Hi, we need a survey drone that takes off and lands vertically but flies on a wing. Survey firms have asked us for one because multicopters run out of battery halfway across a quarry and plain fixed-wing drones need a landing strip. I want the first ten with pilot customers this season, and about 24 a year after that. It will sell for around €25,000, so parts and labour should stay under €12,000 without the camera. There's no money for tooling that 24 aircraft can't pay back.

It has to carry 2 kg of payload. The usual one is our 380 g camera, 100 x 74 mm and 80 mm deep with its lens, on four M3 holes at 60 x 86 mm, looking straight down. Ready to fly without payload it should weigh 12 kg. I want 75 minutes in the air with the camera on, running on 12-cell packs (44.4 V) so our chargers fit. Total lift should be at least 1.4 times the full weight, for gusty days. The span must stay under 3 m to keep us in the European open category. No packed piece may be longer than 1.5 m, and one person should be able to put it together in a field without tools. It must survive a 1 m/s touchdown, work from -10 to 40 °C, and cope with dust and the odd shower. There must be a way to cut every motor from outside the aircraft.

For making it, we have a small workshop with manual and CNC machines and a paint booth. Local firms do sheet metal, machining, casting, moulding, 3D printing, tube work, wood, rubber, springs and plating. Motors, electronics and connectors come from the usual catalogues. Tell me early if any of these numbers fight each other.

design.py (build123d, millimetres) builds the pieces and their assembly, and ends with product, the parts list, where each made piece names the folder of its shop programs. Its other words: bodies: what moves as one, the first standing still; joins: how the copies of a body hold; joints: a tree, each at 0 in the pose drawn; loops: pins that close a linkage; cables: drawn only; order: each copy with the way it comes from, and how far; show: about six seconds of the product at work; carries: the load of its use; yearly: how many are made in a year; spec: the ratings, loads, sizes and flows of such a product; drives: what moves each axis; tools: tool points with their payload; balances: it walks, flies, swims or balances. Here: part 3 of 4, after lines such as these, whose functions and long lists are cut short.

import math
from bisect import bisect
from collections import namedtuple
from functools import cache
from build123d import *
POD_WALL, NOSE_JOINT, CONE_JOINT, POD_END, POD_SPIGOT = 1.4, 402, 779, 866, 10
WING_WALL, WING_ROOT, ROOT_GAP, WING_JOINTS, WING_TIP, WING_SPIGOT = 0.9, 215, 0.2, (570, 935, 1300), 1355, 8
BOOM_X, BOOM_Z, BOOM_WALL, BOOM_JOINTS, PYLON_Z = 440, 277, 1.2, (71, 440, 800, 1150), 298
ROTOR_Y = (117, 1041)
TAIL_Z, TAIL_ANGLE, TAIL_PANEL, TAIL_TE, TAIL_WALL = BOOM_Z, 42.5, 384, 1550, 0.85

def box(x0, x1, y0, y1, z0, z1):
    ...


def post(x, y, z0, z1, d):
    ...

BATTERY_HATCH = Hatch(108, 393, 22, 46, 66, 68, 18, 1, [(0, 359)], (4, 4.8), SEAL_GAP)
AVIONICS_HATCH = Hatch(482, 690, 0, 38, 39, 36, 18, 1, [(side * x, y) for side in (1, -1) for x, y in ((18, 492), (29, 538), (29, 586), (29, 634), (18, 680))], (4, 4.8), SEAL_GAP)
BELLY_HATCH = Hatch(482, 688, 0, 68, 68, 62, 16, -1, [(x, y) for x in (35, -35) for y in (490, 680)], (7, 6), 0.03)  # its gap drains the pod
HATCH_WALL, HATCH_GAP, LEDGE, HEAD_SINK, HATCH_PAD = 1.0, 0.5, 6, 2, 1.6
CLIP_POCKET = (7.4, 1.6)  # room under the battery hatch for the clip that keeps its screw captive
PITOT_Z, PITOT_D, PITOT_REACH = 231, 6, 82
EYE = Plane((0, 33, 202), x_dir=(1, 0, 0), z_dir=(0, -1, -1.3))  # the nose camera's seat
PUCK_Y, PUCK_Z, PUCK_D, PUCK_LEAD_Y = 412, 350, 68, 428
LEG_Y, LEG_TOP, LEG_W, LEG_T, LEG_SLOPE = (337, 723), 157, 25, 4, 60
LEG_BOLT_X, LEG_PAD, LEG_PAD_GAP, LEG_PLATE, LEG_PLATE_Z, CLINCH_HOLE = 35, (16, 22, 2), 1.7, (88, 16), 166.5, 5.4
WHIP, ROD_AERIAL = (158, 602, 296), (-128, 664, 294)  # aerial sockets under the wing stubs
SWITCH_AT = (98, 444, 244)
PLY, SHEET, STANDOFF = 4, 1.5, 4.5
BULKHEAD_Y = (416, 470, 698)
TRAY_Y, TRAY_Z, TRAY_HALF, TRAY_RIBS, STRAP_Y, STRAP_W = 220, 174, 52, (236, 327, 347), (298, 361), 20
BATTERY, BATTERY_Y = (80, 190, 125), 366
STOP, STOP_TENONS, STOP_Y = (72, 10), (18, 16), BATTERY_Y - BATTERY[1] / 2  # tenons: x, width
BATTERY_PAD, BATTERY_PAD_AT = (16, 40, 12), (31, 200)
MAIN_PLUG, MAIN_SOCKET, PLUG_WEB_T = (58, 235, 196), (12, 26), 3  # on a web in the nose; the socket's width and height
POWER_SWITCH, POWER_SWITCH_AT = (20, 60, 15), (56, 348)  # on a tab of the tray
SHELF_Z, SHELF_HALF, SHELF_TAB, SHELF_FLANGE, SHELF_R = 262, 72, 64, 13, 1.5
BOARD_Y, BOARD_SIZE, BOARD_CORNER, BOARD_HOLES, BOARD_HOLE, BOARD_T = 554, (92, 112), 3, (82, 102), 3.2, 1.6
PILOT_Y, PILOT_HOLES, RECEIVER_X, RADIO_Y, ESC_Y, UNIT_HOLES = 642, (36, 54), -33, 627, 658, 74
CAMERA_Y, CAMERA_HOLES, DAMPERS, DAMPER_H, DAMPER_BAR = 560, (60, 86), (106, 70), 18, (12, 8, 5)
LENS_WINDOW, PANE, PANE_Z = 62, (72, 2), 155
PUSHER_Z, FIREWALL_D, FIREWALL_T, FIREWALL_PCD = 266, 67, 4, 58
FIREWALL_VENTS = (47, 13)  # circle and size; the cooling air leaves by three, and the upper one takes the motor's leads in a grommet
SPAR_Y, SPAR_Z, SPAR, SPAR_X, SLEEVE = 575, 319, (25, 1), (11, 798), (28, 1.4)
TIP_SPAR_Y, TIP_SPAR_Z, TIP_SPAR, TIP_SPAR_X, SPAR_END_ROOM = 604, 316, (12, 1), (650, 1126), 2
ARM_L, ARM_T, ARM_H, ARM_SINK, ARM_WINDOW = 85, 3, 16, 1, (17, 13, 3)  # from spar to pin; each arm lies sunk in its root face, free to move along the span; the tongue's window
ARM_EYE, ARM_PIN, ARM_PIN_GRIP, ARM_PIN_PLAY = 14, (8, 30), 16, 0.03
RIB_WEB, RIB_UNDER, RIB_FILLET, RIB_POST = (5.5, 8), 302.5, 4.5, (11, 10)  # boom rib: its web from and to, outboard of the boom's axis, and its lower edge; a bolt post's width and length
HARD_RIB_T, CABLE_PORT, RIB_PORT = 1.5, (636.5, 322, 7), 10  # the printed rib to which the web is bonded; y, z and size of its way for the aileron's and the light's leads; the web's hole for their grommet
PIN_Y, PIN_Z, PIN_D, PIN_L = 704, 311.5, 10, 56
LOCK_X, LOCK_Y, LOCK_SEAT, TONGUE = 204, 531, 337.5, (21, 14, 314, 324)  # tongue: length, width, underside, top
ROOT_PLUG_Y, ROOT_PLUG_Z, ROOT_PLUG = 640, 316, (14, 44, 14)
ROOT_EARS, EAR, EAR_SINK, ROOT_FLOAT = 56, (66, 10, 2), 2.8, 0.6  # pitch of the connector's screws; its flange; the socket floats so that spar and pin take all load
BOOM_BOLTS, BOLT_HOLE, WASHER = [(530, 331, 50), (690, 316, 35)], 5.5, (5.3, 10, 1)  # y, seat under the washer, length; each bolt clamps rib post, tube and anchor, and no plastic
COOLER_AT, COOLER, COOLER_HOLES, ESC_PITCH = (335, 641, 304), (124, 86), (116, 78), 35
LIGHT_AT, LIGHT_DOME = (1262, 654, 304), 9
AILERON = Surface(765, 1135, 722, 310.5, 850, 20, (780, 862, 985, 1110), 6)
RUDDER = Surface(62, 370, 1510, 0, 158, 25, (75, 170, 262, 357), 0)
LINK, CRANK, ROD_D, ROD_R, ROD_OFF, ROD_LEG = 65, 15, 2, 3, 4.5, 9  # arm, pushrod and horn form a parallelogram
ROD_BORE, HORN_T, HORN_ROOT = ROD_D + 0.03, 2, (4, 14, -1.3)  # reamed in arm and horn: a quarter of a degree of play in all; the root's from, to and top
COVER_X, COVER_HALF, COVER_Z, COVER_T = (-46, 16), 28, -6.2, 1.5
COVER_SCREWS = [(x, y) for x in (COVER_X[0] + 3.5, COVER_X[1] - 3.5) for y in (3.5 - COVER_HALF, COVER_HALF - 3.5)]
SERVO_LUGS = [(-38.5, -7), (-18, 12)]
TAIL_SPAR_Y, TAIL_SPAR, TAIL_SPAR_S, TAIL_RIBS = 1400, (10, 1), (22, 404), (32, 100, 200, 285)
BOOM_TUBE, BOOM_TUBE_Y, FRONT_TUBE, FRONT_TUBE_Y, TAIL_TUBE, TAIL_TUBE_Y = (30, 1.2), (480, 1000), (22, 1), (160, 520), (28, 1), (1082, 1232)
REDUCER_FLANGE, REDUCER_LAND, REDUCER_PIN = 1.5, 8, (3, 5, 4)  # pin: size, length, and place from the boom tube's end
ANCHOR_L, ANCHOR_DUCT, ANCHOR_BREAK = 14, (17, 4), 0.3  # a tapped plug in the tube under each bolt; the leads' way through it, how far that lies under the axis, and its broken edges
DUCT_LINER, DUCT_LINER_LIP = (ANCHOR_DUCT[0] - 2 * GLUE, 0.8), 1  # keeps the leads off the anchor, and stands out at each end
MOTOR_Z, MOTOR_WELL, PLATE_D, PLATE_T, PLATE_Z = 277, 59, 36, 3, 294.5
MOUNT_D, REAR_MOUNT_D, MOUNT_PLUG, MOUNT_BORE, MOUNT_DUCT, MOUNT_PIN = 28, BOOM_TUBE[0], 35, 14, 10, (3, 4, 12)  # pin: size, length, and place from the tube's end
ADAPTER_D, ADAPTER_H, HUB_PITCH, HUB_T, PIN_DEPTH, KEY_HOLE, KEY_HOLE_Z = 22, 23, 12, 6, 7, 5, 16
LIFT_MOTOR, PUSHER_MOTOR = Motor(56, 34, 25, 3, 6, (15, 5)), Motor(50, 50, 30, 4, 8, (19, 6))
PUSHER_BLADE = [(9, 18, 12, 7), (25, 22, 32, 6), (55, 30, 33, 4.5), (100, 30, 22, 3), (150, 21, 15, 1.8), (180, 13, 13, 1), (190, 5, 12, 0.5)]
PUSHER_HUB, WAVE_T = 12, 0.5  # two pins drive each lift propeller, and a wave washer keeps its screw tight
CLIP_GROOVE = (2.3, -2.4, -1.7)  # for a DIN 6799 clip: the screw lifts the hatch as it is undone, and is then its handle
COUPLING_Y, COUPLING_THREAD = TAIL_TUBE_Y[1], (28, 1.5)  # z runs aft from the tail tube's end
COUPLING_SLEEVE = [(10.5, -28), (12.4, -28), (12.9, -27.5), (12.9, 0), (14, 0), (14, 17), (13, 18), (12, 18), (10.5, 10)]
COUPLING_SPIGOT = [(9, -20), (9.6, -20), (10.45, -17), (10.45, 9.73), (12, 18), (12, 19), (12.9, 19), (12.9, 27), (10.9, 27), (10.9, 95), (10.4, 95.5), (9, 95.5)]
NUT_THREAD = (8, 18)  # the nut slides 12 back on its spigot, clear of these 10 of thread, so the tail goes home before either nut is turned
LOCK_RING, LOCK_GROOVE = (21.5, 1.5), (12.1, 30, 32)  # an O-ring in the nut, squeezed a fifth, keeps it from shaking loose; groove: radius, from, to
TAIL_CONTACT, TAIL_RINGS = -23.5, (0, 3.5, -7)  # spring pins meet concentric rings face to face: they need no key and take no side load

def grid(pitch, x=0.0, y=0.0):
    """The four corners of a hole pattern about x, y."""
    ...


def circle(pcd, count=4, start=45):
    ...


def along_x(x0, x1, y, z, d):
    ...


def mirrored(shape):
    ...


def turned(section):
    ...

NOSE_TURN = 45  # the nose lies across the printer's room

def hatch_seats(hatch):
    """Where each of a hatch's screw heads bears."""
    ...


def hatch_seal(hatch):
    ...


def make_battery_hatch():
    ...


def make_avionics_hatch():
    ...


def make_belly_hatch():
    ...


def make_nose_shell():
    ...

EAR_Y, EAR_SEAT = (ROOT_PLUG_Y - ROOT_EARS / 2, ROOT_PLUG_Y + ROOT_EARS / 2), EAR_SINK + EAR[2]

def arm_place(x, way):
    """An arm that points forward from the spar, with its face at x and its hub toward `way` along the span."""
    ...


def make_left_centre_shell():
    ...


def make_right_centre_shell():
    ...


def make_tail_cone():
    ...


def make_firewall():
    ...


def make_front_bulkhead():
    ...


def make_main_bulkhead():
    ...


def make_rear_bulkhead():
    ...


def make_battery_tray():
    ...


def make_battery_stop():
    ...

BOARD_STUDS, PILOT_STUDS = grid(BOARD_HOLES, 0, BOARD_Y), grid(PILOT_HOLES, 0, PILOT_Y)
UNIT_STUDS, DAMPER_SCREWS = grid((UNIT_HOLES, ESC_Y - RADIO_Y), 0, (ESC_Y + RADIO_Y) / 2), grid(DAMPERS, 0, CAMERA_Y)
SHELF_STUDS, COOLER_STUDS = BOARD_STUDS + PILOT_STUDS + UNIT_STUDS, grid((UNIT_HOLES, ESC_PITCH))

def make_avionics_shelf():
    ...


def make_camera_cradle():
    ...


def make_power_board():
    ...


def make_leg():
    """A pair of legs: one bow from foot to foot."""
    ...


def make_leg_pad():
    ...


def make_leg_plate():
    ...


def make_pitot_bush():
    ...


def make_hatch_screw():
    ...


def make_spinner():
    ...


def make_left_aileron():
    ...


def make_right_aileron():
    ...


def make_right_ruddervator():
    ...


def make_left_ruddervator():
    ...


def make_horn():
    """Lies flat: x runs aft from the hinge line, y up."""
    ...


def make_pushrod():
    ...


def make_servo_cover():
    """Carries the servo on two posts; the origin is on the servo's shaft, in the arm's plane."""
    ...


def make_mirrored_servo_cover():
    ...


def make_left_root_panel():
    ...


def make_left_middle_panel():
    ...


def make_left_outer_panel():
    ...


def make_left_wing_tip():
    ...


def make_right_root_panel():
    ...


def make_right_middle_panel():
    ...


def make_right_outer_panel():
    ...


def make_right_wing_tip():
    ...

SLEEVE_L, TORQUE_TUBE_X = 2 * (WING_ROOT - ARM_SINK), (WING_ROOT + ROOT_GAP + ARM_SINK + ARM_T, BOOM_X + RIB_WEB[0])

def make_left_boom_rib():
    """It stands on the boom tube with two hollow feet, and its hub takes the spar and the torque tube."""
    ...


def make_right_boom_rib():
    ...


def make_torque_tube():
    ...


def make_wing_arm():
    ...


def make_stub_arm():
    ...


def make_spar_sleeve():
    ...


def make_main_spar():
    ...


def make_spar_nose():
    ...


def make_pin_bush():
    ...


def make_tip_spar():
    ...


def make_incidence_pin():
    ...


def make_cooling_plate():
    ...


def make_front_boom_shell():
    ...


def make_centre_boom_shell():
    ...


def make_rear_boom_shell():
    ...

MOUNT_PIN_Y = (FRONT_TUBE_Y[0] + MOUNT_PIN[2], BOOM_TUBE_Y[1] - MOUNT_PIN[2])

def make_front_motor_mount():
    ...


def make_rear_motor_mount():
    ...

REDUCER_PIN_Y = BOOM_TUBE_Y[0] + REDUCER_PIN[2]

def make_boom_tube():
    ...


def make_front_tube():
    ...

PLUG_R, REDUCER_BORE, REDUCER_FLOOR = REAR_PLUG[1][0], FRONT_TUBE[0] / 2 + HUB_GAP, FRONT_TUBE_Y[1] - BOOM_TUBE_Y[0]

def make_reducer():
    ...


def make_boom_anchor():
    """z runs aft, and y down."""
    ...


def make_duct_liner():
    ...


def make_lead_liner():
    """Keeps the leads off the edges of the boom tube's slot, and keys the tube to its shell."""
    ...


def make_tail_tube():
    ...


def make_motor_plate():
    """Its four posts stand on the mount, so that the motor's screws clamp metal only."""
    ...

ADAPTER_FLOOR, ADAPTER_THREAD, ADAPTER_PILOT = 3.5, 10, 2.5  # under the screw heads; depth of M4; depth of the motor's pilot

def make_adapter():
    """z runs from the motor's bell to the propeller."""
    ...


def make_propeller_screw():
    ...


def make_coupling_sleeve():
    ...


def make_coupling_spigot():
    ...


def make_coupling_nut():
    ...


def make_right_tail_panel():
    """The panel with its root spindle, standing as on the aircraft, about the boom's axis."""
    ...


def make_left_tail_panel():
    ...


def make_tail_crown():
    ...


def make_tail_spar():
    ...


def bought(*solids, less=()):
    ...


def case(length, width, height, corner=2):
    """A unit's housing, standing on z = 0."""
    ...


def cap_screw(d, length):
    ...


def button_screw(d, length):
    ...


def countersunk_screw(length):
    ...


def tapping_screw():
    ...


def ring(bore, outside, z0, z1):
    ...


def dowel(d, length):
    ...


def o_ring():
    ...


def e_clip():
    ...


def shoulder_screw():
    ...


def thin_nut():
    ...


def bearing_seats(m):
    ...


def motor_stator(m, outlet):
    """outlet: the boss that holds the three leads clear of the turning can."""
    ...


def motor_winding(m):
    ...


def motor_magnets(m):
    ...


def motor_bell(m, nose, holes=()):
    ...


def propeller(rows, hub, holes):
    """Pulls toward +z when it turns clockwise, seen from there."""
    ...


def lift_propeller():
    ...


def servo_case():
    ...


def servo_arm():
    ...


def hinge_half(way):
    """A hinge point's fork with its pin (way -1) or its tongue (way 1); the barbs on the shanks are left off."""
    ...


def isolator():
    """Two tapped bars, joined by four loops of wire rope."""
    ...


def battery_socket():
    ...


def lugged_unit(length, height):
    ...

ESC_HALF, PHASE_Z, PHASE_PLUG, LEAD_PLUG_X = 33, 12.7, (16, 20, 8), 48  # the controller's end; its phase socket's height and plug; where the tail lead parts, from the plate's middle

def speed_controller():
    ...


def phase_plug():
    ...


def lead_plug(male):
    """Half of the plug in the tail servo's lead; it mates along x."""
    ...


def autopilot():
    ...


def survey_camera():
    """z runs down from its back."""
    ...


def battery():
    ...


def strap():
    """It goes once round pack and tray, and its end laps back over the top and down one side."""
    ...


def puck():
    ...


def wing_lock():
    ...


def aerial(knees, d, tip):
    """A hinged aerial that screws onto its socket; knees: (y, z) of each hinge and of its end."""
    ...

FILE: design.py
def pitot_tube():
    """z runs forward from the nose."""
    r = PITOT_D / 2
    return bought(turned([(0, -26), (r, -26), (r, PITOT_REACH - 3), (r - 1.2, PITOT_REACH), (1, PITOT_REACH), (1, 20), (0, 20)]), *[post(x, 0, -34, -26, 2.4) for x in (1.6, -1.6)])


def root_plug(male):
    """Half of the wing root's connector; it mates along x, on a tapered nose. The socket's wide holes let it float."""
    deep, long, high = ROOT_PLUG
    way = 1 if male else -1
    body = [box(0, way * deep, -long / 2, long / 2, -high / 2, high / 2), box(way * EAR_SINK, way * EAR_SEAT, -EAR[0] / 2, EAR[0] / 2, -EAR[1] / 2, EAR[1] / 2)]
    holes = [along_x(-6, 6, y - ROOT_PLUG_Y, 0, 2.5 if male else 4 + 2 * ROOT_FLOAT) for y in EAR_Y]
    with BuildPart() as nose:
        add(box(-7.5, 0, -18, 18, -4, 4))
        chamfer(nose.faces().sort_by(Axis.X)[0].edges(), 2 * ROOT_FLOAT)
    return bought(*body, nose.part, less=holes) if male else bought(*body, less=[box(-8, 1, -18.1, 18.1, -4.1, 4.1), *holes])

def tail_plug():
    """Its flange stops on the spigot's nose."""
    bore, nose = COUPLING_SPIGOT[0]
    return bought(post(0, 0, nose, nose + 14, 2 * bore - 0.2), post(0, 0, nose - 1, nose, 19), *[post(x, 0, TAIL_CONTACT, nose, 1.5) for x in TAIL_RINGS])


def tail_socket():
    """Its flange stops on the sleeve's front end."""
    bore, end = COUPLING_SLEEVE[0]
    return bought(post(0, 0, end, TAIL_CONTACT, 2 * bore - 0.2), post(0, 0, end - 2, end, 24), post(0, 0, end - 8, end, 12))


# ---------------------------------------------------------------- where each copy stands
SIDES = {"left": 1, "right": -1}
FLIP, AFT, FORWARD, OUTBOARD = Rot(X=180), Rot(X=-90), Rot(X=90), Rot(Y=90)  # these turn a piece's z down, aft, forward and to port
Rotor = namedtuple("Rotor", "side y angle clockwise")
ROTORS = {"front left": Rotor("left", ROTOR_Y[0], -3, True), "front right": Rotor("right", ROTOR_Y[0], 1, False),
          "rear left": Rotor("left", ROTOR_Y[1], 0, False), "rear right": Rotor("right", ROTOR_Y[1], 3, True)}
MOTOR_AT = {name: Pos(SIDES[r.side] * BOOM_X, r.y, MOTOR_Z) * FLIP for name, r in ROTORS.items()}
BELL_AT = {name: MOTOR_AT[name] * Rot(Z=90 - r.angle) for name, r in ROTORS.items()}
HUB_Z = LIFT_MOTOR.length + ADAPTER_H
PUSHER_AT = Pos(0, POD_END + FIREWALL_T, PUSHER_Z) * AFT
PUSHER_SEAT = PUSHER_MOTOR.length + 16
TAIL_AT = {side: Location((s * BOOM_X, 0, TAIL_Z), (0, s * TAIL_ANGLE, 0)) for side, s in SIDES.items()}
COUPLING_AT = {side: Pos(s * BOOM_X, COUPLING_Y, TAIL_Z) * AFT for side, s in SIDES.items()}
Control = namedtuple("Control", "surface at hand panel")  # at: on the hinge line in the horn's plane; hand -1: mirrored
CONTROLS = {f"{side} aileron": Control(AILERON, Pos(s * AILERON.horn, AILERON.y, AILERON.z), s, f"{side.title()} middle panel") for side, s in SIDES.items()}
CONTROLS |= {f"{side} ruddervator": Control(RUDDER, TAIL_AT[side] * Pos(-s * RUDDER.horn, RUDDER.y, 0), -s, f"{side.title()} tail panel") for side, s in SIDES.items()}
DECK_Z, CRADLE_Z = SHELF_Z + SHEET, SHELF_Z - DAMPER_H - SHEET
STUD_Z, BOARD_Z = DECK_Z + STANDOFF, SHELF_Z - STANDOFF - BOARD_T
PLACES = {}  # piece: [(the sub-assembly that the copy belongs to, its place)]


def stand(piece, tag, *places):
    PLACES.setdefault(piece, []).extend((tag, place) for place in places or [Location()])


def stand_motor(kind, m, tag, fixed, turning):
    stand(f"{kind} stator", tag, fixed)
    stand(f"{kind} winding", tag, fixed)
    stand(f"{kind} bearing", tag, *[fixed * Pos(Z=z) for z in bearing_seats(m)])
    stand(f"{kind} magnet ring", tag, turning)
    stand(f"{kind} bell", tag, turning)


for piece in ("Left centre shell", "Right centre shell", "Tail cone", "Battery hatch", "Avionics hatch", "Belly hatch", "Battery hatch seal", "Avionics hatch seal", "Tail crown"):
    stand(piece, "pod")
stand("Nose shell", "pod", Rot(Z=-NOSE_TURN))
for piece, y in zip(("Front bulkhead", "Main bulkhead", "Rear bulkhead"), BULKHEAD_Y):
    stand(piece, "pod", Pos(Y=y + PLY) * FORWARD)
stand("Battery tray", "pod", Pos(Z=TRAY_Z))
stand("Battery stop", "pod", Pos(0, STOP_Y, TRAY_Z + PLY) * FORWARD)
stand("Camera window", "pod", Pos(0, CAMERA_Y, PANE_Z))
stand("Spar sleeve", "pod", Pos(-SLEEVE_L / 2, SPAR_Y, SPAR_Z) * OUTBOARD)
stand("Pitot bush", "pod", Pos(Z=PITOT_Z) * FORWARD)
stand("Pitot tube", "pod", Pos(Z=PITOT_Z) * FORWARD)
stand("Airspeed sensor", "pod", Pos(0, 74, 200))
stand("Nose camera", "pod", EYE.location)
stand("Satellite puck", "pod", Pos(0, PUCK_Y, PUCK_Z))
stand("Arming switch", "pod", Pos(SWITCH_AT) * OUTBOARD * Pos(Z=0.5))
stand("Switch nut", "pod", Pos(SWITCH_AT) * OUTBOARD * Pos(Z=-7))
stand("Battery", "pod", Pos(0, BATTERY_Y, TRAY_Z + PLY))
stand("Battery strap", "pod", *[Pos(0, y, TRAY_Z + (BATTERY[2] + PLY) / 2) for y in STRAP_Y])
stand("Battery pad", "pod", *[Pos(side * BATTERY_PAD_AT[0], BULKHEAD_Y[1], BATTERY_PAD_AT[1]) * FORWARD for side in (1, -1)])
stand("Battery socket", "pod", Pos(MAIN_PLUG))
stand("Battery plug", "pod", Pos(MAIN_PLUG) * Pos(Y=-10))
stand("Power switch", "pod", Pos(*POWER_SWITCH_AT, TRAY_Z + PLY))
stand("Aerial socket", "rod", Pos(ROD_AERIAL))
stand("Control aerial", "pod", Pos(ROD_AERIAL))
for tag, hatch in (("battery hatch", BATTERY_HATCH), ("avionics hatch", AVIONICS_HATCH), ("belly hatch", BELLY_HATCH)):
    for x, y, z in hatch_seats(hatch):
        seat = Pos(x, y, z) * (Location() if hatch.side > 0 else FLIP)
        stand("Hatch screw" if hatch is BATTERY_HATCH else "Button screw M3x6", tag, seat)
        stand("Insert M3", "nose" if hatch is BATTERY_HATCH else "left" if x > 0 else "right", seat * Pos(Z=-HATCH_PAD - CLIP_POCKET[1] * (hatch is BATTERY_HATCH)))
stand("Hatch clip", "pod", Pos(hatch_seats(BATTERY_HATCH)[0]) * Pos(Z=CLIP_GROOVE[1] + 0.05))
for y, tag in zip(LEG_Y, ("front legs", "rear legs")):
    stand("Leg", tag, Pos(Y=y))
    stand("Leg plate", tag, Pos(0, y, LEG_PLATE_Z))
    for x in (LEG_BOLT_X, -LEG_BOLT_X):
        stand("Leg pad", tag, Pos(x, y, LEG_TOP + LEG_PAD_GAP - LEG_PAD[2]))
        stand("Clinch nut", tag, Pos(x, y, LEG_PLATE_Z + SHEET))
        stand("Button screw M4x20", "legs", Pos(x, y, LEG_TOP - LEG_T) * FLIP)

stand("Avionics shelf", "shelf", Pos(Z=SHELF_Z))
stand("Standoff", "shelf", *[Pos(x, y, SHELF_Z) for x, y in PILOT_STUDS], *[Pos(x, y, DECK_Z) * FLIP for x, y in BOARD_STUDS + UNIT_STUDS])
stand("Power board", "shelf", Pos(0, BOARD_Y, BOARD_Z))
stand("Autopilot", "shelf", Pos(0, PILOT_Y, STUD_Z))
stand("Speed controller", "shelf", Pos(0, ESC_Y, SHELF_Z) * Rot(Y=180))
stand("Phase plug", "shelf", Pos(0, ESC_Y, SHELF_Z) * Rot(Y=180) * Pos(ESC_HALF, 0, PHASE_Z))
stand("Data radio", "shelf", Pos(0, RADIO_Y, SHELF_Z) * FLIP)
stand("Control receiver", "shelf", Pos(RECEIVER_X, PILOT_Y, DECK_Z))
stand("Button screw M3x6", "shelf", *[Pos(x, y, STUD_Z + 2) for x, y in PILOT_STUDS], *[Pos(x, y, BOARD_Z) * FLIP for x, y in BOARD_STUDS],
      *[Pos(x, y, SHELF_Z - STANDOFF - 2) * FLIP for x, y in UNIT_STUDS])
stand("Camera cradle", "cradle", Pos(0, CAMERA_Y, CRADLE_Z))
stand("Standoff", "cradle", *[Pos(x, y, CRADLE_Z + SHEET) * FLIP for x, y in grid(CAMERA_HOLES, 0, CAMERA_Y)])
stand("Survey camera", "camera", Pos(0, CAMERA_Y, CRADLE_Z) * FLIP)
stand("Button screw M3x6", "camera", *[Pos(x, y, CRADLE_Z - STANDOFF - 2) * FLIP for x, y in grid(CAMERA_HOLES, 0, CAMERA_Y)])
for x, y in DAMPER_SCREWS:
    stand("Damper", "cradle", Pos(x, y, CRADLE_Z + SHEET))
    stand("Button screw M3x6", "cradle", Pos(x, y, CRADLE_Z) * FLIP)
    stand("Button screw M3x6", "dampers", Pos(x, y, DECK_Z))

stand("Firewall", "pusher", PUSHER_AT * Pos(Z=-FIREWALL_T))
stand("Lead grommet", "pusher", PUSHER_AT * Pos(0, -FIREWALL_VENTS[0] / 2, -FIREWALL_T))
stand_motor("Pusher", PUSHER_MOTOR, "pusher", PUSHER_AT, PUSHER_AT)
stand("Cap screw M4x10", "pusher", *[PUSHER_AT * Pos(x, y, -FIREWALL_T) * FLIP for x, y in circle(PUSHER_MOTOR.pcd)])
stand("Cap screw M3x8", "firewall", *[PUSHER_AT * Pos(x, y) for x, y in circle(FIREWALL_PCD)])
stand("Insert M3", "cone", *[PUSHER_AT * Pos(x, y, -FIREWALL_T) for x, y in circle(FIREWALL_PCD)])
stand("Pusher propeller", "pusher", PUSHER_AT * Pos(Z=PUSHER_SEAT + PUSHER_HUB / 2) * FLIP)
stand("Washer M8", "pusher", PUSHER_AT * Pos(Z=PUSHER_SEAT + PUSHER_HUB))
stand("Spinner", "pusher", PUSHER_AT * Pos(Z=PUSHER_SEAT + PUSHER_HUB + 1.6))

for side, s in SIDES.items():
    outward, half_turn = Rot(Y=90 * s), Rot(Z=90 - 90 * s)
    stand("Aerial socket", side, Pos(s * WHIP[0], *WHIP[1:]))
    stand("Whip aerial", side, Pos(s * WHIP[0], *WHIP[1:]))
    stand("Root socket", side, Pos(s * WING_ROOT, ROOT_PLUG_Y, ROOT_PLUG_Z) * half_turn)
    stand("Root plug", side, Pos(s * (WING_ROOT + ROOT_GAP), ROOT_PLUG_Y, ROOT_PLUG_Z) * half_turn)
    for y in EAR_Y:
        stand("Shoulder screw", side, Pos(s * (WING_ROOT - EAR_SINK), y, ROOT_PLUG_Z) * outward)
        stand("Insert M3", side, Pos(s * (WING_ROOT - EAR_SEAT - 0.2), y, ROOT_PLUG_Z) * outward)
        stand("Tapping screw", f"{side} root", Pos(s * (WING_ROOT + ROOT_GAP + EAR_SINK), y, ROOT_PLUG_Z) * Rot(Y=-90 * s))
    stand("Pin bush", side, Pos(s * WING_ROOT, PIN_Y, PIN_Z) * outward)
    stand("Spar nose", side, Pos(s * SPAR_X[0], SPAR_Y, SPAR_Z) * outward)
    stand("Wing lock", side, Pos(s * LOCK_X, LOCK_Y, LOCK_SEAT))
    stand("Insert M4", f"{side} wing", Pos(s * LOCK_X, LOCK_Y, TONGUE[3]))
    for piece in ("root panel", "middle panel", "outer panel", "wing tip"):
        stand(f"{side.title()} {piece}", side)
    stand("Main spar", side, Pos(s * SPAR_X[0], SPAR_Y, SPAR_Z) * outward)
    stand("Torque tube", side, Pos(s * TORQUE_TUBE_X[0], SPAR_Y, SPAR_Z) * outward)
    stand(f"{side.title()} boom rib", side, Pos(X=s * BOOM_X))
    stand("Rib grommet", side, Pos(s * (BOOM_X + RIB_WEB[0]), *CABLE_PORT[:2]) * outward)
    wing_arm = arm_place(s * (WING_ROOT + ROOT_GAP + ARM_SINK), s)
    stand("Wing arm", side, wing_arm)
    stand("Arm pin", side, wing_arm * Pos(ARM_L, 0, ARM_PIN_GRIP) * FLIP)
    stand("Stub arm", side, arm_place(s * (WING_ROOT - ARM_SINK), -s))
    stand("Tip spar", side, Pos(s * TIP_SPAR_X[0], TIP_SPAR_Y, TIP_SPAR_Z) * outward)
    stand("Incidence pin", side, Pos(s * (WING_ROOT + PIN_L / 2), PIN_Y, PIN_Z) * Rot(Y=-90 * s))
    stand(f"{side.title()} light", side, Pos(s * LIGHT_AT[0], *LIGHT_AT[1:]))
    cooler = Pos(s * COOLER_AT[0], COOLER_AT[1], COOLER_AT[2] - SHEET)
    stand("Cooling plate", side, cooler)
    stand("Standoff", side, *[cooler * Pos(x, y) for x, y in COOLER_STUDS])
    for y in (-ESC_PITCH / 2, ESC_PITCH / 2):
        stand("Speed controller", side, cooler * Pos(0, y, SHEET) * half_turn)
        stand("Phase plug", side, cooler * Pos(0, y, SHEET) * half_turn * Pos(ESC_HALF, 0, PHASE_Z))
    for piece in ("Lead socket", "Lead plug"):
        stand(piece, side, cooler * half_turn * Pos(LEAD_PLUG_X, 0, SHEET))
    stand("Button screw M3x6", side, *[cooler * Pos(x, y, SHEET + STANDOFF + 2) for x, y in COOLER_STUDS])
    stand("Tapping screw", side, *[cooler * Pos(x, y) * FLIP for x, y in grid(COOLER_HOLES)])
    for piece in ("Front boom shell", "Centre boom shell", "Rear boom shell", "Lead liner"):
        stand(piece, side, Pos(X=s * BOOM_X))
    stand("Boom tube", side, Pos(s * BOOM_X, BOOM_TUBE_Y[0], BOOM_Z) * AFT)
    stand("Front tube", side, Pos(s * BOOM_X, FRONT_TUBE_Y[0], BOOM_Z) * AFT)
    stand("Reducer", side, Pos(s * BOOM_X, BOOM_TUBE_Y[0], BOOM_Z) * AFT)
    stand("Reducer pin", side, Pos(s * BOOM_X, REDUCER_PIN_Y, BOOM_Z - BOOM_TUBE[0] / 2 + REDUCER_PIN[1]) * FLIP)
    for end, y, pin, size in zip(("Front", "Rear"), ROTOR_Y, MOUNT_PIN_Y, (FRONT_TUBE, BOOM_TUBE)):
        stand(f"{end} motor mount", side, Pos(s * BOOM_X, y, BOOM_Z) * AFT)
        stand("Mount pin", f"{end.lower()} {side}", Pos(s * BOOM_X, pin, BOOM_Z - size[0] / 2 + MOUNT_PIN[1]) * FLIP)
    stand("Tail tube", side, Pos(s * BOOM_X, TAIL_TUBE_Y[0], TAIL_Z) * AFT)
    for y, seat, length in BOOM_BOLTS:
        stand("Boom anchor", side, Pos(s * BOOM_X, y - ANCHOR_L / 2, BOOM_Z) * AFT)
        stand("Duct liner", side, Pos(s * BOOM_X, y - ANCHOR_L / 2 - DUCT_LINER_LIP, BOOM_Z - ANCHOR_DUCT[1]) * AFT)
        stand("Washer M5", side, Pos(s * BOOM_X, y, seat))
        stand(f"Boom bolt M5x{length}", side, Pos(s * BOOM_X, y, seat + WASHER[2]))
    for piece in ("Coupling sleeve", "Coupling spigot", "Coupling nut", "Tail socket", "Tail plug"):
        stand(piece, side, COUPLING_AT[side])
    stand("Lock ring", side, COUPLING_AT[side] * Pos(Z=sum(LOCK_GROOVE[1:]) / 2))
    stand(f"{side.title()} tail panel", side, Pos(s * BOOM_X, 0, TAIL_Z))
    stand("Tail spar", side, TAIL_AT[side] * Pos(-s * TAIL_SPAR_S[0], TAIL_SPAR_Y) * Rot(Y=-90 * s))

for name, r in ROTORS.items():
    colour, plate = "Black" if r.clockwise else "Bright", Pos(SIDES[r.side] * BOOM_X, r.y, PLATE_Z)
    stand_motor("Lift", LIFT_MOTOR, name, MOTOR_AT[name] * Rot(Z=180 * (r.y == ROTOR_Y[0])), BELL_AT[name])
    stand("Motor plate", name, plate)
    stand("Motor screw M3x25", name, *[plate * Pos(x, y, PLATE_T) for x, y in circle(LIFT_MOTOR.pcd)])
    stand(f"{colour} adapter", name, BELL_AT[name] * Pos(Z=LIFT_MOTOR.length) * Rot(Z=90))
    for k in (HUB_PITCH / 2, -HUB_PITCH / 2):
        stand("Cap screw M3x8", name, BELL_AT[name] * Pos(k, 0, LIFT_MOTOR.length + ADAPTER_FLOOR))
        stand("Drive pin", name, BELL_AT[name] * Pos(0, k, HUB_Z - PIN_DEPTH))
    stand("Clockwise propeller" if r.clockwise else "Anticlockwise propeller", name, BELL_AT[name] * Pos(Z=HUB_Z + HUB_T / 2) * FLIP * Rot(Z=90))
    stand("Wave washer", name, BELL_AT[name] * Pos(Z=HUB_Z + HUB_T))
    stand(f"{colour} propeller screw", name, BELL_AT[name] * Pos(Z=HUB_Z + HUB_T + WAVE_T) * FLIP)

for name, (surface, at, hand, _) in CONTROLS.items():
    shaft, over = at * Pos(Y=-LINK), Rot(Y=90 - 90 * hand)
    stand(name.capitalize(), name, at)
    stand("Horn", name, at * Plane.YZ.offset(-HORN_T / 2).location)
    for piece in ("Hinge fork", "Hinge tongue"):
        stand(piece, name, *[at * Pos(X=hand * (x - surface.horn)) * Rot(X=-surface.droop) for x in surface.hinges])
    stand("Servo cover" if hand > 0 else "Mirrored servo cover", name, shaft)
    stand("Servo", name, shaft * over)
    stand("Servo arm", name, shaft * Rot(Z=90 - 90 * hand))
    stand("Pushrod", name, at * Pos(hand * ROD_OFF, 0, -CRANK) * over)
    stand("Keeper", name, *[at * Pos(-hand * 1.3, y, -CRANK) * Rot(Y=-90 * hand) for y in (0, -LINK)])
    stand("Tapping screw", f"{name} servo", *[shaft * Pos(hand * x, y, 0.75) for x, y in SERVO_LUGS])
    stand("Tapping screw", name, *[shaft * Pos(hand * x, y, COVER_Z - COVER_T) * FLIP for x, y in COVER_SCREWS])


def copies(piece, shape):
    return [place * shape for _, place in PLACES[piece]]


if __name__ == "__main__":
    clockwise, adapter, propeller_screw = lift_propeller(), make_adapter(), make_propeller_screw()
    lift_bell = motor_bell(LIFT_MOTOR, [post(0, 0, LIFT_MOTOR.length, LIFT_MOTOR.length + 2, LIFT_MOTOR.shaft - 0.04)], [post(x, 0, 28, 40, 3) for x in (HUB_PITCH / 2, -HUB_PITCH / 2)])
    pusher_bell = motor_bell(PUSHER_MOTOR, [post(0, 0, PUSHER_MOTOR.length, PUSHER_SEAT, 20), post(0, 0, PUSHER_SEAT, PUSHER_SEAT + 26, 8)])
    light = turned([(0, -LIGHT_DOME), (6, 6 - LIGHT_DOME, -6), (6, 0), (7, 0), (7, 1), (4, 1), (4, 5), (0, 5)])
    assembly = Compound(children=[
        *copies("Left centre shell", make_left_centre_shell()),  # Left centre shell
        *copies("Right centre shell", make_right_centre_shell()),  # Right centre shell
        *copies("Nose shell", make_nose_shell()),  # Nose shell
        *copies("Tail cone", make_tail_cone()),  # Tail cone
        *copies("Battery hatch", make_battery_hatch()),  # Battery hatch
        *copies("Avionics hatch", make_avionics_hatch()),  # Avionics hatch
        *copies("Belly hatch", make_belly_hatch()),  # Belly hatch
        *copies("Hatch screw", make_hatch_screw()),  # Hatch screw
        *copies("Front bulkhead", make_front_bulkhead()),  # Front bulkhead
        *copies("Main bulkhead", make_main_bulkhead()),  # Main bulkhead
        *copies("Rear bulkhead", make_rear_bulkhead()),  # Rear bulkhead
        *copies("Battery tray", make_battery_tray()),  # Battery tray
        *copies("Battery stop", make_battery_stop()),  # Battery stop
        *copies("Avionics shelf", make_avionics_shelf()),  # Avionics shelf
        *copies("Camera cradle", make_camera_cradle()),  # Camera cradle
        *copies("Power board", make_power_board()),  # Power board
        *copies("Firewall", make_firewall()),  # Firewall
        *copies("Spinner", make_spinner()),  # Spinner
        *copies("Leg", make_leg()),  # Leg
        *copies("Leg pad", make_leg_pad()),  # Leg pad
        *copies("Leg plate", make_leg_plate()),  # Leg plate
        *copies("Pitot bush", make_pitot_bush()),  # Pitot bush
        *copies("Spar sleeve", make_spar_sleeve()),  # Spar sleeve
        *copies("Left root panel", make_left_root_panel()),  # Left root panel
        *copies("Right root panel", make_right_root_panel()),  # Right root panel
        *copies("Left middle panel", make_left_middle_panel()),  # Left middle panel
        *copies("Right middle panel", make_right_middle_panel()),  # Right middle panel
        *copies("Left outer panel", make_left_outer_panel()),  # Left outer panel
        *copies("Right outer panel", make_right_outer_panel()),  # Right outer panel
        *copies("Left wing tip", make_left_wing_tip()),  # Left wing tip
        *copies("Right wing tip", make_right_wing_tip()),  # Right wing tip
        *copies("Main spar", make_main_spar()),  # Main spar
        *copies("Torque tube", make_torque_tube()),  # Torque tube
        *copies("Left boom rib", make_left_boom_rib()),  # Left boom rib
        *copies("Right boom rib", make_right_boom_rib()),  # Right boom rib
        *copies("Wing arm", make_wing_arm()),  # Wing arm
        *copies("Stub arm", make_stub_arm()),  # Stub arm
        *copies("Spar nose", make_spar_nose()),  # Spar nose
        *copies("Tip spar", make_tip_spar()),  # Tip spar
        *copies("Incidence pin", make_incidence_pin()),  # Incidence pin
        *copies("Pin bush", make_pin_bush()),  # Pin bush
        *copies("Cooling plate", make_cooling_plate()),  # Cooling plate
        *copies("Left aileron", make_left_aileron()),  # Left aileron
        *copies("Right aileron", make_right_aileron()),  # Right aileron
        *copies("Front boom shell", make_front_boom_shell()),  # Front boom shell
        *copies("Centre boom shell", make_centre_boom_shell()),  # Centre boom shell
        *copies("Rear boom shell", make_rear_boom_shell()),  # Rear boom shell
        *copies("Boom tube", make_boom_tube()),  # Boom tube
        *copies("Front tube", make_front_tube()),  # Front tube
        *copies("Reducer", make_reducer()),  # Reducer
        *copies("Boom anchor", make_boom_anchor()),  # Boom anchor
        *copies("Duct liner", make_duct_liner()),  # Duct liner
        *copies("Lead liner", make_lead_liner()),  # Lead liner
        *copies("Tail tube", make_tail_tube()),  # Tail tube
        *copies("Front motor mount", make_front_motor_mount()),  # Front motor mount
        *copies("Rear motor mount", make_rear_motor_mount()),  # Rear motor mount
        *copies("Motor plate", make_motor_plate()),  # Motor plate
        *copies("Black adapter", adapter),  # Black adapter
        *copies("Bright adapter", adapter),  # Bright adapter
        *copies("Black propeller screw", propeller_screw),  # Black propeller screw
        *copies("Bright propeller screw", propeller_screw),  # Bright propeller screw
        *copies("Coupling sleeve", make_coupling_sleeve()),  # Coupling sleeve
        *copies("Coupling spigot", make_coupling_spigot()),  # Coupling spigot
        *copies("Coupling nut", make_coupling_nut()),  # Coupling nut
        *copies("Left tail panel", make_left_tail_panel()),  # Left tail panel
        *copies("Right tail panel", make_right_tail_panel()),  # Right tail panel
        *copies("Tail crown", make_tail_crown()),  # Tail crown
        *copies("Tail spar", make_tail_spar()),  # Tail spar
        *copies("Left ruddervator", make_left_ruddervator()),  # Left ruddervator
        *copies("Right ruddervator", make_right_ruddervator()),  # Right ruddervator
        *copies("Servo cover", make_servo_cover()),  # Servo cover
        *copies("Mirrored servo cover", make_mirrored_servo_cover()),  # Mirrored servo cover
        *copies("Horn", make_horn()),  # Horn
        *copies("Pushrod", make_pushrod()),  # Pushrod
        *copies("Lift stator", motor_stator(LIFT_MOTOR, box(-7, 7, 20, 30, 0.3, 6) & post(0, 0, 0, 6, MOTOR_WELL - 1))),  # Lift stator
        *copies("Lift winding", motor_winding(LIFT_MOTOR)),  # Lift winding
        *copies("Lift bearing", ring(LIFT_MOTOR.shaft, LIFT_MOTOR.bearing[0], 0, LIFT_MOTOR.bearing[1])),  # Lift bearing
        *copies("Lift magnet ring", motor_magnets(LIFT_MOTOR)),  # Lift magnet ring
        *copies("Lift bell", lift_bell),  # Lift bell
        *copies("Pusher stator", motor_stator(PUSHER_MOTOR, post(0, -FIREWALL_VENTS[0] / 2, 0, 6, 12))),  # Pusher stator
        *copies("Pusher winding", motor_winding(PUSHER_MOTOR)),  # Pusher winding
        *copies("Pusher bearing", ring(PUSHER_MOTOR.shaft, PUSHER_MOTOR.bearing[0], 0, PUSHER_MOTOR.bearing[1])),  # Pusher bearing
        *copies("Pusher magnet ring", motor_magnets(PUSHER_MOTOR)),  # Pusher magnet ring
        *copies("Pusher bell", pusher_bell),  # Pusher bell
        *copies("Clockwise propeller", clockwise),  # Clockwise propeller
        *copies("Anticlockwise propeller", mirrored(clockwise)),  # Anticlockwise propeller
        *copies("Pusher propeller", propeller(PUSHER_BLADE, PUSHER_HUB, [post(0, 0, -9, 9, 8.05)])),  # Pusher propeller
        *copies("Speed controller", speed_controller()),  # Speed controller
        *copies("Phase plug", phase_plug()),  # Phase plug
        *copies("Lead socket", lead_plug(False)),  # Lead socket
        *copies("Lead plug", lead_plug(True)),  # Lead plug
        *copies("Lead grommet", bought(ring(9.4, FIREWALL_VENTS[1], 0, FIREWALL_T), ring(9.4, FIREWALL_VENTS[1] + 2.5, -1.5, 0))),  # Lead grommet
        *copies("Rib grommet", bought(ring(CABLE_PORT[2], RIB_PORT, 0, RIB_WEB[1] - RIB_WEB[0]), ring(CABLE_PORT[2], RIB_PORT + 2.5, -1.5, 0))),  # Rib grommet
        *copies("Power switch", case(*POWER_SWITCH)),  # Power switch
        *copies("Servo", servo_case()),  # Servo
        *copies("Servo arm", servo_arm()),  # Servo arm
        *copies("Hinge fork", hinge_half(-1)),  # Hinge fork
        *copies("Hinge tongue", hinge_half(1)),  # Hinge tongue
        *copies("Keeper", ring(ROD_D - 0.09, 5, 0, 0.8)),  # Keeper
        *copies("Battery", battery()),  # Battery
        *copies("Battery strap", strap()),  # Battery strap
        *copies("Battery pad", case(*BATTERY_PAD, 1)),  # Battery pad
        *copies("Battery socket", battery_socket()),  # Battery socket
        *copies("Battery plug", bought(box(-6, 6, -20, 0, -13, 13), box(-4, 4, 0, 9, -11, 11))),  # Battery plug
        *copies("Autopilot", autopilot()),  # Autopilot
        *copies("Data radio", lugged_unit(60, 13)),  # Data radio
        *copies("Control receiver", case(18, 30, 8)),  # Control receiver
        *copies("Satellite puck", puck()),  # Satellite puck
        *copies("Pitot tube", pitot_tube()),  # Pitot tube
        *copies("Airspeed sensor", case(22, 20, 10)),  # Airspeed sensor
        *copies("Nose camera", turned([(0, -11), (7, -11), (7, 0), (9.5, 0), (9.5, 2), (7, 4), (5.5, 8), (0, 9)])),  # Nose camera
        *copies("Survey camera", survey_camera()),  # Survey camera
        *copies("Camera window", bought(post(0, 0, 0, PANE[1], PANE[0]))),  # Camera window
        *copies("Battery hatch seal", hatch_seal(BATTERY_HATCH)),  # Battery hatch seal
        *copies("Avionics hatch seal", hatch_seal(AVIONICS_HATCH)),  # Avionics hatch seal
        *copies("Damper", isolator()),  # Damper
        *copies("Arming switch", turned([(0, -18), (4, -18), (4, 0), (6.5, 0), (6, 2), (3.5, 2), (3.5, 3), (0, 3)])),  # Arming switch
        *copies("Switch nut", thin_nut()),  # Switch nut
        *copies("Aerial socket", bought(post(0, 0, -6.5, 9, 6.35), post(0, 0, -1.5, 0, 9))),  # Aerial socket
        *copies("Whip aerial", aerial([(0, -14), (40, -42), (45, -220)], 10, 5.5)),  # Whip aerial
        *copies("Control aerial", aerial([(0, -12), (125, -103)], 7.5, 7)),  # Control aerial
        *copies("Left light", light),  # Left light
        *copies("Right light", light),  # Right light
        *copies("Root socket", root_plug(False)),  # Root socket
        *copies("Root plug", root_plug(True)),  # Root plug
        *copies("Tail socket", tail_socket()),  # Tail socket
        *copies("Tail plug", tail_plug()),  # Tail plug
        *copies("Wing lock", wing_lock()),  # Wing lock
        *copies("Drive pin", dowel(3, 12)),  # Drive pin
        *copies("Mount pin", dowel(*MOUNT_PIN[:2])),  # Mount pin
        *copies("Reducer pin", dowel(*REDUCER_PIN[:2])),  # Reducer pin
        *copies("Arm pin", dowel(*ARM_PIN)),  # Arm pin
        *copies("Hatch clip", e_clip()),  # Hatch clip
        *copies("Shoulder screw", shoulder_screw()),  # Shoulder screw
        *copies("Clinch nut", bought(ring(4, 7.9, 0, 2), ring(4, CLINCH_HOLE, -0.9, 0))),  # Clinch nut
        *copies("Standoff", ring(3, 4.2, 0, 6)),  # Standoff
        *copies("Lock ring", o_ring()),  # Lock ring
        *copies("Wave washer", ring(4.3, 9, 0, WAVE_T)),  # Wave washer
        *copies("Insert M3", ring(3, 4, -4, 0)),  # Insert M3
        *copies("Insert M4", ring(4, 5, -6, 0)),  # Insert M4
        *copies("Washer M5", ring(*WASHER[:2], 0, WASHER[2])),  # Washer M5
        *copies("Washer M8", ring(8.4, 16, 0, 1.6)),  # Washer M8
        *copies("Button screw M3x6", button_screw(3, 6)),  # Button screw M3x6
        *copies("Button screw M4x20", button_screw(4, 20)),  # Button screw M4x20
        *copies("Boom bolt M5x50", button_screw(5, 50)),  # Boom bolt M5x50
        *copies("Boom bolt M5x35", button_screw(5, 35)),  # Boom bolt M5x35
        *copies("Cap screw M3x8", cap_screw(3, 8)),  # Cap screw M3x8
        *copies("Cap screw M4x10", cap_screw(4, 10)),  # Cap screw M4x10
        *copies("Motor screw M3x25", countersunk_screw(25)),  # Motor screw M3x25
        *copies("Tapping screw", tapping_screw()),  # Tapping screw
    ])


# ---------------------------------------------------------------- the product
def named(pieces, tag=None):
    """The names of the copies of one or several pieces that belong to a sub-assembly."""
    return [f"{piece}-{k}" for piece in ([pieces] if isinstance(pieces, str) else pieces)
            for k, (own, _) in enumerate(PLACES[piece], 1) if tag in (None, own)]


def one(piece, tag=None):
    return named(piece, tag)[0]


def xyz(vector):
    return [round(v, 4) for v in Vector(vector)]


def point(place, *at):
    return xyz((place * Pos(*at)).position)


def heading(place, *way):
    return xyz((place * Pos(*way)).position - place.position)


def put(pieces, tag, way, travel):
    return [{"put": named(pieces, tag), "from": xyz(way), "travel": travel}]


def drive_in(piece, tag, travel=20):
    """Screws, inserts and the like go in along their own axes."""
    ways = {}
    for name, place in zip(named(piece, tag), [place for own, place in PLACES[piece] if own == tag]):
        ways.setdefault(tuple(heading(place, 0, 0, 1)), []).append(name)
    return [{"put": names, "from": list(way), "travel": travel} for way, names in ways.items()]


def first(pieces, tag=None):
    return [{"put": named(pieces, tag)}]

def aside(name, steps, way, travel):
    """A sub-assembly that is built on the bench and then put in."""
    return [{"group": name, "steps": steps}, {"put": [f"@{name}"], "from": xyz(way), "travel": travel}]


def joined(kind, host, *guests):
    return [[guest, host, kind] for group in guests for guest in ([group] if isinstance(group, str) else group)]


def thread(male, d, pitch, start, end):
    return {"male": male, "d": d, "pitch": pitch, "from": list(start), "to": list(end)}


def made(piece, material, finish, folder=None, **more):
    return {piece: {"folder": folder or piece.lower().replace(" ", "_"), "material": material, "finish": finish, **more}}


def unit(piece, name, grams, finish, material=None, **more):
    return {piece: {"bought": name, "grams": grams, "finish": finish, **({"material": material} if material else {}), **more}}


UP, DOWN, AHEAD, ASTERN = (0, 0, 1), (0, 0, -1), (0, -1, 0), (0, 1, 0)
WHITE, RED, BLACK, GREY = "#f2f3f7 paint", "#c4101a paint", "black plastic", "#c9ced8 paint"
BRIGHT, DARK = "anodised aluminium", "#1d1e21 anodised"
AL, AL_SHEET, AL_SPAR = "aluminium 6061-T6", "aluminium 5052-H32", "aluminium 7075-T6"
MOTOR_PARTS = ("stator", "winding", "bearing", "magnet ring", "bell")
LIFT_NAME = "brushless outrunner motor 5015, 220 rpm/V, 44 V 1700 W peak, 12 AWG leads with 4 mm bullet plugs"
PUSHER_NAME = "brushless outrunner motor 4130, 230 rpm/V, 44 V 1300 W peak, 12 AWG leads"
ROOT_NAME = "floating blind-mate connector, 2 x 90 A and 12 signal pins"
TAIL_NAME = "spring-pin connector with three concentric rings, 3 A"
LEAD_NAME = "keyed servo connector, 3 pins 3 A"
HINGE_NAME = "nylon hinge point 3 x 36 with a steel pin and barbed shanks"
SERVO_NAME = "wing servo 30 x 30 x 10, 6 V 1.2 A, metal gears 250:1, 1 N m"

# Shells are filled and painted after bonding, but the paint is listed with each piece
PIECES = {}
for piece in ("Left centre shell", "Right centre shell", "Nose shell", "Tail cone", "Battery hatch", "Avionics hatch", "Belly hatch",
              *[f"{side} {part}" for side in ("Left", "Right") for part in ("root panel", "middle panel", "outer panel", "wing tip", "aileron")]):
    PIECES |= made(piece, "PA12", WHITE)
for piece in ("Front boom shell", "Centre boom shell", "Rear boom shell", "Left tail panel", "Right tail panel", "Tail crown", "Left ruddervator", "Right ruddervator"):
    PIECES |= made(piece, "PA12", RED)
for piece in ("Servo cover", "Mirrored servo cover", "Lead liner", "Duct liner", "Spar nose"):
    PIECES |= made(piece, "PA12", BLACK)
for piece in ("Front bulkhead", "Main bulkhead", "Rear bulkhead", "Battery tray", "Battery stop"):
    PIECES |= made(piece, "plywood", "plywood")
for piece in ("Avionics shelf", "Camera cradle", "Cooling plate", "Firewall", "Leg plate"):
    PIECES |= made(piece, AL_SHEET, "aluminium")
for piece in ("Tip spar", "Torque tube", "Boom tube", "Front tube", "Reducer", "Tail spar", "Front motor mount", "Rear motor mount"):
    PIECES |= made(piece, AL_SPAR, "aluminium")
for piece in ("Left boom rib", "Right boom rib", "Wing arm", "Stub arm"):
    PIECES |= made(piece, AL_SPAR, BRIGHT)
for colour, finish in (("Black", DARK), ("Bright", BRIGHT)):
    PIECES |= made(f"{colour} adapter", AL, finish, "adapter", threads=[thread(False, 4, 0.7, (0, 0, ADAPTER_H), (0, 0, ADAPTER_H - ADAPTER_THREAD))])
    PIECES |= made(f"{colour} propeller screw", AL_SPAR, finish, "propeller_screw", threads=[thread(True, 4, 0.7, (0, 0, 14), (0, 0, 4))])
for kind, m, name, grams in (("Lift", LIFT_MOTOR, LIFT_NAME, (88, 42, 4, 55, 32)), ("Pusher", PUSHER_MOTOR, PUSHER_NAME, (135, 65, 7, 85, 56))):
    base = [thread(False, m.screw, {3: 0.5, 4: 0.7}[m.screw], (x, y, 0), (x, y, 6)) for x, y in circle(m.pcd)]
    bell = ([thread(False, 3, 0.5, (x, 0, m.length), (x, 0, m.length - 5)) for x in (HUB_PITCH / 2, -HUB_PITCH / 2)] if m is LIFT_MOTOR
            else [thread(True, 8, 1.25, (0, 0, PUSHER_SEAT + 26), (0, 0, PUSHER_SEAT + 8))])
    for part, mass, finish, threads in zip(MOTOR_PARTS, grams, ("blackened steel", "copper", "steel", "black paint", "aluminium"), (base, [], [], [], bell)):
        PIECES |= unit(f"{kind} {part}", name, mass, finish, threads=threads)
for entry in (
        made("Leg", AL_SPAR, GREY), made("Tail tube", AL, RED), made("Incidence pin", AL, BRIGHT), made("Pitot bush", AL, BRIGHT), made("Motor plate", AL, DARK),
        made("Horn", "phenolic laminate", BLACK), made("Leg pad", "rubber EPDM", "black rubber"), made("Pin bush", "brass C360", "brass"),
        made("Pushrod", "stainless spring steel 301", "stainless steel"), made("Spar sleeve", AL_SPAR, BRIGHT), made("Main spar", AL_SPAR, BRIGHT),
        made("Hatch screw", AL_SPAR, BRIGHT), made("Spinner", AL, DARK), made("Power board", "FR4", "green"), made("Coupling spigot", AL, DARK),
        made("Boom anchor", AL_SPAR, "aluminium", threads=[thread(False, 5, 0.8, *[(0, y, ANCHOR_L / 2) for y in (-PLUG_R, ANCHOR_DUCT[1] - ANCHOR_DUCT[0] / 2)])]),
        made("Coupling sleeve", AL, DARK, threads=[thread(True, *COUPLING_THREAD, (0, 0, 18), (0, 0, 0))]),
        made("Coupling nut", AL, DARK, threads=[thread(False, *COUPLING_THREAD, *[(0, 0, z) for z in NUT_THREAD])]),
        unit("Clockwise propeller", "carbon propeller 18 x 6.1 CW", 34, BLACK), unit("Anticlockwise propeller", "carbon propeller 18 x 6.1 CCW", 34, BLACK),
        unit("Pusher propeller", "carbon pusher propeller 15 x 10", 38, BLACK), unit("Speed controller", "brushless speed controller 12S 50 V 60 A", 62, DARK),
        unit("Servo", SERVO_NAME, 23, DARK), unit("Servo arm", SERVO_NAME, 2, BLACK), unit("Keeper", "push-on retaining washer 2 mm", 0.1, "blackened steel"),
        unit("Hinge fork", HINGE_NAME, 0.2, "white plastic", "PA6"), unit("Hinge tongue", HINGE_NAME, 0.2, "white plastic", "PA6"),
        unit("Battery pad", "self-adhesive EPDM foam pad 16 x 40 x 12", 1, "black foam", "foam"),
        unit("Battery", "lithium battery pack 12S 44.4 V 24 Ah 200 A, with protection board, fuse and thermistor", 4000, "#2b3a55 plastic"),
        unit("Battery strap", "rubber-faced hook-and-loop strap 20 x 600", 12, "black fabric", "fabric"),
        unit("Battery socket", "anti-spark power connector 200 A", 14, "yellow plastic"), unit("Battery plug", "anti-spark power connector 200 A", 12, "yellow plastic"),
        unit("Power switch", "solid-state battery switch 60 V 200 A, both poles led through side by side, with soft start, Hall current sensor and an unswitched avionics outlet", 45, DARK),
        unit("Phase plug", "keyed motor plug, 3 poles 60 A", 4, "yellow plastic"), unit("Lead socket", LEAD_NAME, 1, BLACK), unit("Lead plug", LEAD_NAME, 1, BLACK),
        unit("Lead grommet", "rubber cable bush 13 x 9.4", 0.5, "black rubber", "rubber EPDM"), unit("Rib grommet", "rubber cable bush 10 x 7", 0.2, "black rubber", "rubber EPDM"),
        unit("Camera window", "coated optical glass disc 72 x 2", 20, "clear", "glass"),
        *[unit(f"{hatch} hatch seal", "self-adhesive soft EPDM foam tape 3 x 3, closed cells, 15 kPa at a third", 0.8, "black foam", "foam") for hatch in ("Battery", "Avionics")],
        unit("Shoulder screw", "low-head shoulder screw M3 x 4, shoulder 4 x 2.2", 1, "stainless steel", threads=[thread(True, 3, 0.5, (0, 0, -EAR[2] - 4.2), (0, 0, -EAR[2] - 0.2))]),
        unit("Autopilot", "autopilot with gyros, accelerometers and barometer, 5 V 3 W", 75, "orange plastic"),
        unit("Data radio", "video and data radio 900 MHz, two aerials, with H.264 encoder and a camera socket that gives 5 V, 12 V 10 W", 55, "aluminium"),
        unit("Control receiver", "control receiver 5 V 0.5 W", 6, BLACK), unit("Satellite puck", "GNSS receiver with compass, 68 mm, 5 V 1 W", 49, BLACK),
        unit("Pitot tube", "pitot-static tube 6 x 116", 9, "stainless steel"), unit("Airspeed sensor", "differential pressure sensor 5 V", 6, BLACK),
        unit("Nose camera", "pilot's camera 14 mm with composite video output, 5 V 1 W", 6, BLACK), unit("Survey camera", "survey camera 61 MP with 35 mm lens, trigger input and exposure output, 12 V 6 W", 380, BLACK),
        unit("Damper", "stainless wire-rope isolator 18 high, 4 N/mm, 7 N static, 6 mm stroke, M3 female both ends", 3, "stainless steel",
             threads=[thread(False, 3, 0.5, (0, 0, a), (0, 0, b)) for a, b in ((0, DAMPER_BAR[2]), (DAMPER_H, DAMPER_H - DAMPER_BAR[2]))]),
        unit("Arming switch", "sealed latching push button switch 8 mm, 5 V", 4, "stainless steel", threads=[thread(True, 8, 0.75, (0, 0, -18), (0, 0, 0))]),
        unit("Aerial socket", "SMA bulkhead jack", 4, "brass", threads=[thread(True, 6.35, 0.706, (0, 0, -6.5), (0, 0, -1.5))]),
        unit("Whip aerial", "hinged whip antenna 900 MHz, SMA", 22, BLACK, threads=[thread(False, 6.35, 0.706, (0, 0, -1.5), (0, 0, -7))]),
        unit("Control aerial", "hinged rod antenna 2.4 GHz, SMA", 12, BLACK, threads=[thread(False, 6.35, 0.706, (0, 0, -1.5), (0, 0, -7))]),
        unit("Left light", "LED navigation light red, 12 V 0.5 W", 2, "#d98a8a plastic"), unit("Right light", "LED navigation light green, 12 V 0.5 W", 2, "#8ad9a0 plastic"),
        unit("Root socket", ROOT_NAME, 13, BLACK), unit("Root plug", ROOT_NAME, 13, BLACK),
        unit("Tail socket", TAIL_NAME, 4, BLACK), unit("Tail plug", TAIL_NAME, 4, BLACK),
        unit("Wing lock", "T-head thumb screw M4 x 20, steel stud with a locking patch", 4, "white plastic", threads=[thread(True, 4, 0.7, (0, 0, -20), (0, 0, -6))])):
    PIECES |= entry
PIECES |= {piece: {"bought": size} for piece, size in (
    ("Drive pin", "ISO2338 3x12"), ("Standoff", "STANDOFF M3x6"), ("Arm pin", "ISO2338 8x30"), ("Reducer pin", "ISO2338 3x5"), ("Lock ring", "ORING 21.5x1.5"), ("Wave washer", "DIN137 M4"),
    ("Mount pin", "ISO2338 3x4"), ("Hatch clip", "DIN6799 2.3"), ("Clinch nut", "CLINCH M4"), ("Insert M3", "INSERT M3x4"), ("Insert M4", "INSERT M4x6"), ("Washer M5", "ISO7089 M5"),
    ("Washer M8", "ISO7089 M8"), ("Switch nut", "ISO4035 M8x0.75"), ("Button screw M3x6", "ISO7380 M3x6"), ("Button screw M4x20", "ISO7380 M4x20"),
    ("Boom bolt M5x50", "ISO7380 M5x50"), ("Boom bolt M5x35", "ISO7380 M5x35"), ("Cap screw M3x8", "ISO4762 M3x8"), ("Cap screw M4x10", "ISO4762 M4x10"), ("Tapping screw", "TAPPING 2.2x6.5"))}
PIECES["Motor screw M3x25"] = {"bought": "ISO10642 M3x25", "finish": "blackened steel"}

# "glue" is toughened epoxy, but elastic polyurethane between boom rib and wing; arms, incidence pins and tail spigots are bonded with wing and tail in place,
# and the anchors with a bolt that draws them onto the tube's wall
# The pane is set in silicone; receiver, puck, power switch and airspeed sensor sit on tape
# "press" on an insert is heat-set on its knurl, on a standoff or nut clinched, on a keeper the bite of its teeth, and on a plug the grip of its contacts; "tie" is a strap's hook-and-loop
# The boom bolts are drawn to 4 N m. Machine screws are set with thread locker, except those of hatches, camera and propellers
BODIES, JOINTS, LOOPS, DRIVES, JOINS = {"frame": []}, [], [], [], []


def hinge(name, on, at, axis, travel=None, **more):
    JOINTS.append({"name": name, "type": "hinge", "on": on, "moves": name, "at": at, "axis": axis, **({"range": [-travel, travel]} if travel else {}), **more})


def rotor_steps(name):
    colour = "Black" if ROTORS[name].clockwise else "Bright"
    hub = first(f"{colour} adapter", name) + drive_in("Drive pin", name)
    motor = first([f"Lift {part}" for part in MOTOR_PARTS], name) + aside(f"{name} adapter", hub, DOWN, 20) + drive_in("Cap screw M3x8", name, 35)
    return aside(f"{name} motor", motor, DOWN, 30) + put("Motor plate", name, UP, 10) + drive_in("Motor screw M3x25", name, 30)


def linkage_steps(name):
    _, at, hand, _ = CONTROLS[name]
    inner, beside = heading(at, 0, 0, -1), heading(at, hand, 0, 0)
    servo = first("Servo cover" if hand > 0 else "Mirrored servo cover", name) + put(["Servo", "Servo arm"], name, heading(at, 0, 0, 1), 25) + drive_in("Tapping screw", f"{name} servo")
    return (put("Horn", name, inner, 15) + aside(f"{name} servo set", servo, inner, 25) + drive_in("Tapping screw", name)
            + put("Pushrod", name, beside, 10) + drive_in("Keeper", name, 5))


def boom_steps(side):
    front, rear = (aside(f"{side} anchor {y}", [{"put": [anchor]}, {"put": [liner], "from": list(AHEAD), "travel": 20}], AHEAD, y - BOOM_TUBE_Y[0] + 20)
                   for anchor, liner, (y, _, _) in zip(named("Boom anchor", side), named("Duct liner", side), BOOM_BOLTS))
    steps = (first("Boom tube", side) + rear + front
             + put("Reducer", side, AHEAD, 50) + put("Front tube", side, AHEAD, 50) + drive_in("Reducer pin", side, 8) + put("Centre boom shell", side, AHEAD, 650) + put("Lead liner", side, UP, 20)
             + put("Front motor mount", side, AHEAD, 40) + drive_in("Mount pin", f"front {side}", 8) + put("Front boom shell", side, AHEAD, 350)
             + put("Rear motor mount", side, ASTERN, 40) + drive_in("Mount pin", f"rear {side}", 8) + put("Rear boom shell", side, ASTERN, 330) + put("Tail tube", side, ASTERN, 75)
             + aside(f"{side} sleeve", first("Coupling sleeve", side) + put("Tail socket", side, AHEAD, 10), ASTERN, 45))
    return steps + rotor_steps(f"front {side}") + rotor_steps(f"rear {side}")


def surface_steps(name):
    """The hinges are bonded into the panel, their knuckles greased, and the surface is then pushed onto them."""
    surface, at, _, _ = CONTROLS[name]
    aft = heading(at * Rot(X=-surface.droop), 0, 1, 0)
    hinges = [{"put": list(halves), "from": aft, "travel": 70} for halves in zip(named("Hinge fork", name), named("Hinge tongue", name))]
    return hinges + put(name.capitalize(), name, aft, 70) + linkage_steps(name)


def wing_steps(side):
    out, inward, Side = (SIDES[side], 0, 0), (-SIDES[side], 0, 0), side.title()
    cooler = (first("Cooling plate", side) + drive_in("Standoff", side) + put("Speed controller", side, UP, 20) + drive_in("Button screw M3x6", side)
              + put(["Lead socket", "Lead plug"], side, UP, 20) + put("Phase plug", side, out, 10))
    return (first(f"{Side} root panel") + drive_in("Insert M4", f"{side} wing") + aside(f"{side} rib", first(f"{Side} boom rib") + put("Rib grommet", side, inward, 10), DOWN, 50)
            + put("Torque tube", side, inward, 260)
            + aside(f"{side} arm", first("Wing arm", side) + drive_in("Arm pin", side), inward, 45) + put("Main spar", side, inward, 620) + put("Spar nose", side, inward, 12) + put("Incidence pin", side, inward, 40)
            + put("Root plug", side, inward, 25) + drive_in("Tapping screw", f"{side} root") + put(f"{Side} middle panel", side, out, 250) + put("Tip spar", side, out, 300)
            + put(f"{Side} outer panel", side, out, 230) + put(f"{Side} wing tip", side, out, 20) + put(f"{Side} light", side, DOWN, 15) + surface_steps(f"{side} aileron")
            + aside(f"{side} boom", boom_steps(side), DOWN, 40) + drive_in("Washer M5", side) + drive_in("Boom bolt M5x50", side, 60) + drive_in("Boom bolt M5x35", side, 45)
            + aside(f"{side} controllers", cooler, DOWN, 25) + drive_in("Tapping screw", side))


def tail_steps(side):
    name = f"{side} ruddervator"
    upward = heading(TAIL_AT[side], -SIDES[side], 0, 0)
    nut = first("Coupling nut", side) + put("Lock ring", side, ASTERN, 30)
    spigot = first("Coupling spigot", side) + put("Tail plug", side, AHEAD, 20) + aside(f"{side} nut", nut, ASTERN, 100)
    steps = first(f"{side.title()} tail panel") + put("Tail spar", side, upward, 380) + surface_steps(name) + aside(f"{side} spigot", spigot, AHEAD, 40)
    return aside(f"{side} tail half", steps, -Vector(upward), 30)


def centre_steps(side):
    extra = put("Aerial socket", "rod", DOWN, 15) if side == "right" else drive_in("Arming switch", "pod", 25) + put("Switch nut", "pod", (-1, 0, 0), 20)
    return (first(f"{side.title()} centre shell") + drive_in("Insert M3", side, 10) + drive_in("Pin bush", side, 30) + put("Root socket", side, (SIDES[side], 0, 0), 20)
            + drive_in("Shoulder screw", side) + put("Aerial socket", side, DOWN, 15) + extra)


def leg_plate_steps(tag, path):
    return [{"group": f"{tag} plate", "steps": first("Leg plate", tag) + drive_in("Clinch nut", tag, 5)}, {"put": [f"@{tag} plate"], "path": path}]


# Lift: 8,000 rpm gives about 60 N a rotor for 1.35 N m, in all 1.6 times the weight with the full payload; the peak torque takes 40 A a phase
for name, r in ROTORS.items():
    colour = "Black" if r.clockwise else "Bright"
    BODIES[f"{name} rotor"] = named(["Lift bell", "Lift magnet ring", f"{colour} adapter", "Cap screw M3x8", "Drive pin", "Clockwise propeller", "Anticlockwise propeller", "Wave washer", f"{colour} propeller screw"], name)
    hinge(f"{name} rotor", "frame", point(MOTOR_AT[name], 0, 0, 15), list(DOWN if r.clockwise else UP))
    DRIVES.append({"joint": f"{name} rotor", "by": named(["Lift stator", "Lift bell"], name), "rated": 1.2, "peak": 1.7, "speed": 48000, "brake": False})
    mount, carrier = one(f"{name.split()[0].title()} motor mount", r.side), one("Front tube" if r.y == ROTOR_Y[0] else "Boom tube", r.side)
    JOINS += joined("press", one(f"{colour} adapter", name), named("Drive pin", name)) + joined("press", mount, named("Mount pin", name)) + joined("glue", carrier, mount)
BODIES["pusher"] = named(["Pusher bell", "Pusher magnet ring", "Pusher propeller", "Washer M8", "Spinner"])
hinge("pusher", "frame", point(PUSHER_AT, 0, 0, 20), list(ASTERN))
DRIVES.append({"joint": "pusher", "by": named(["Pusher stator", "Pusher bell"]), "rated": 0.8, "peak": 1.3, "speed": 48000, "brake": False})
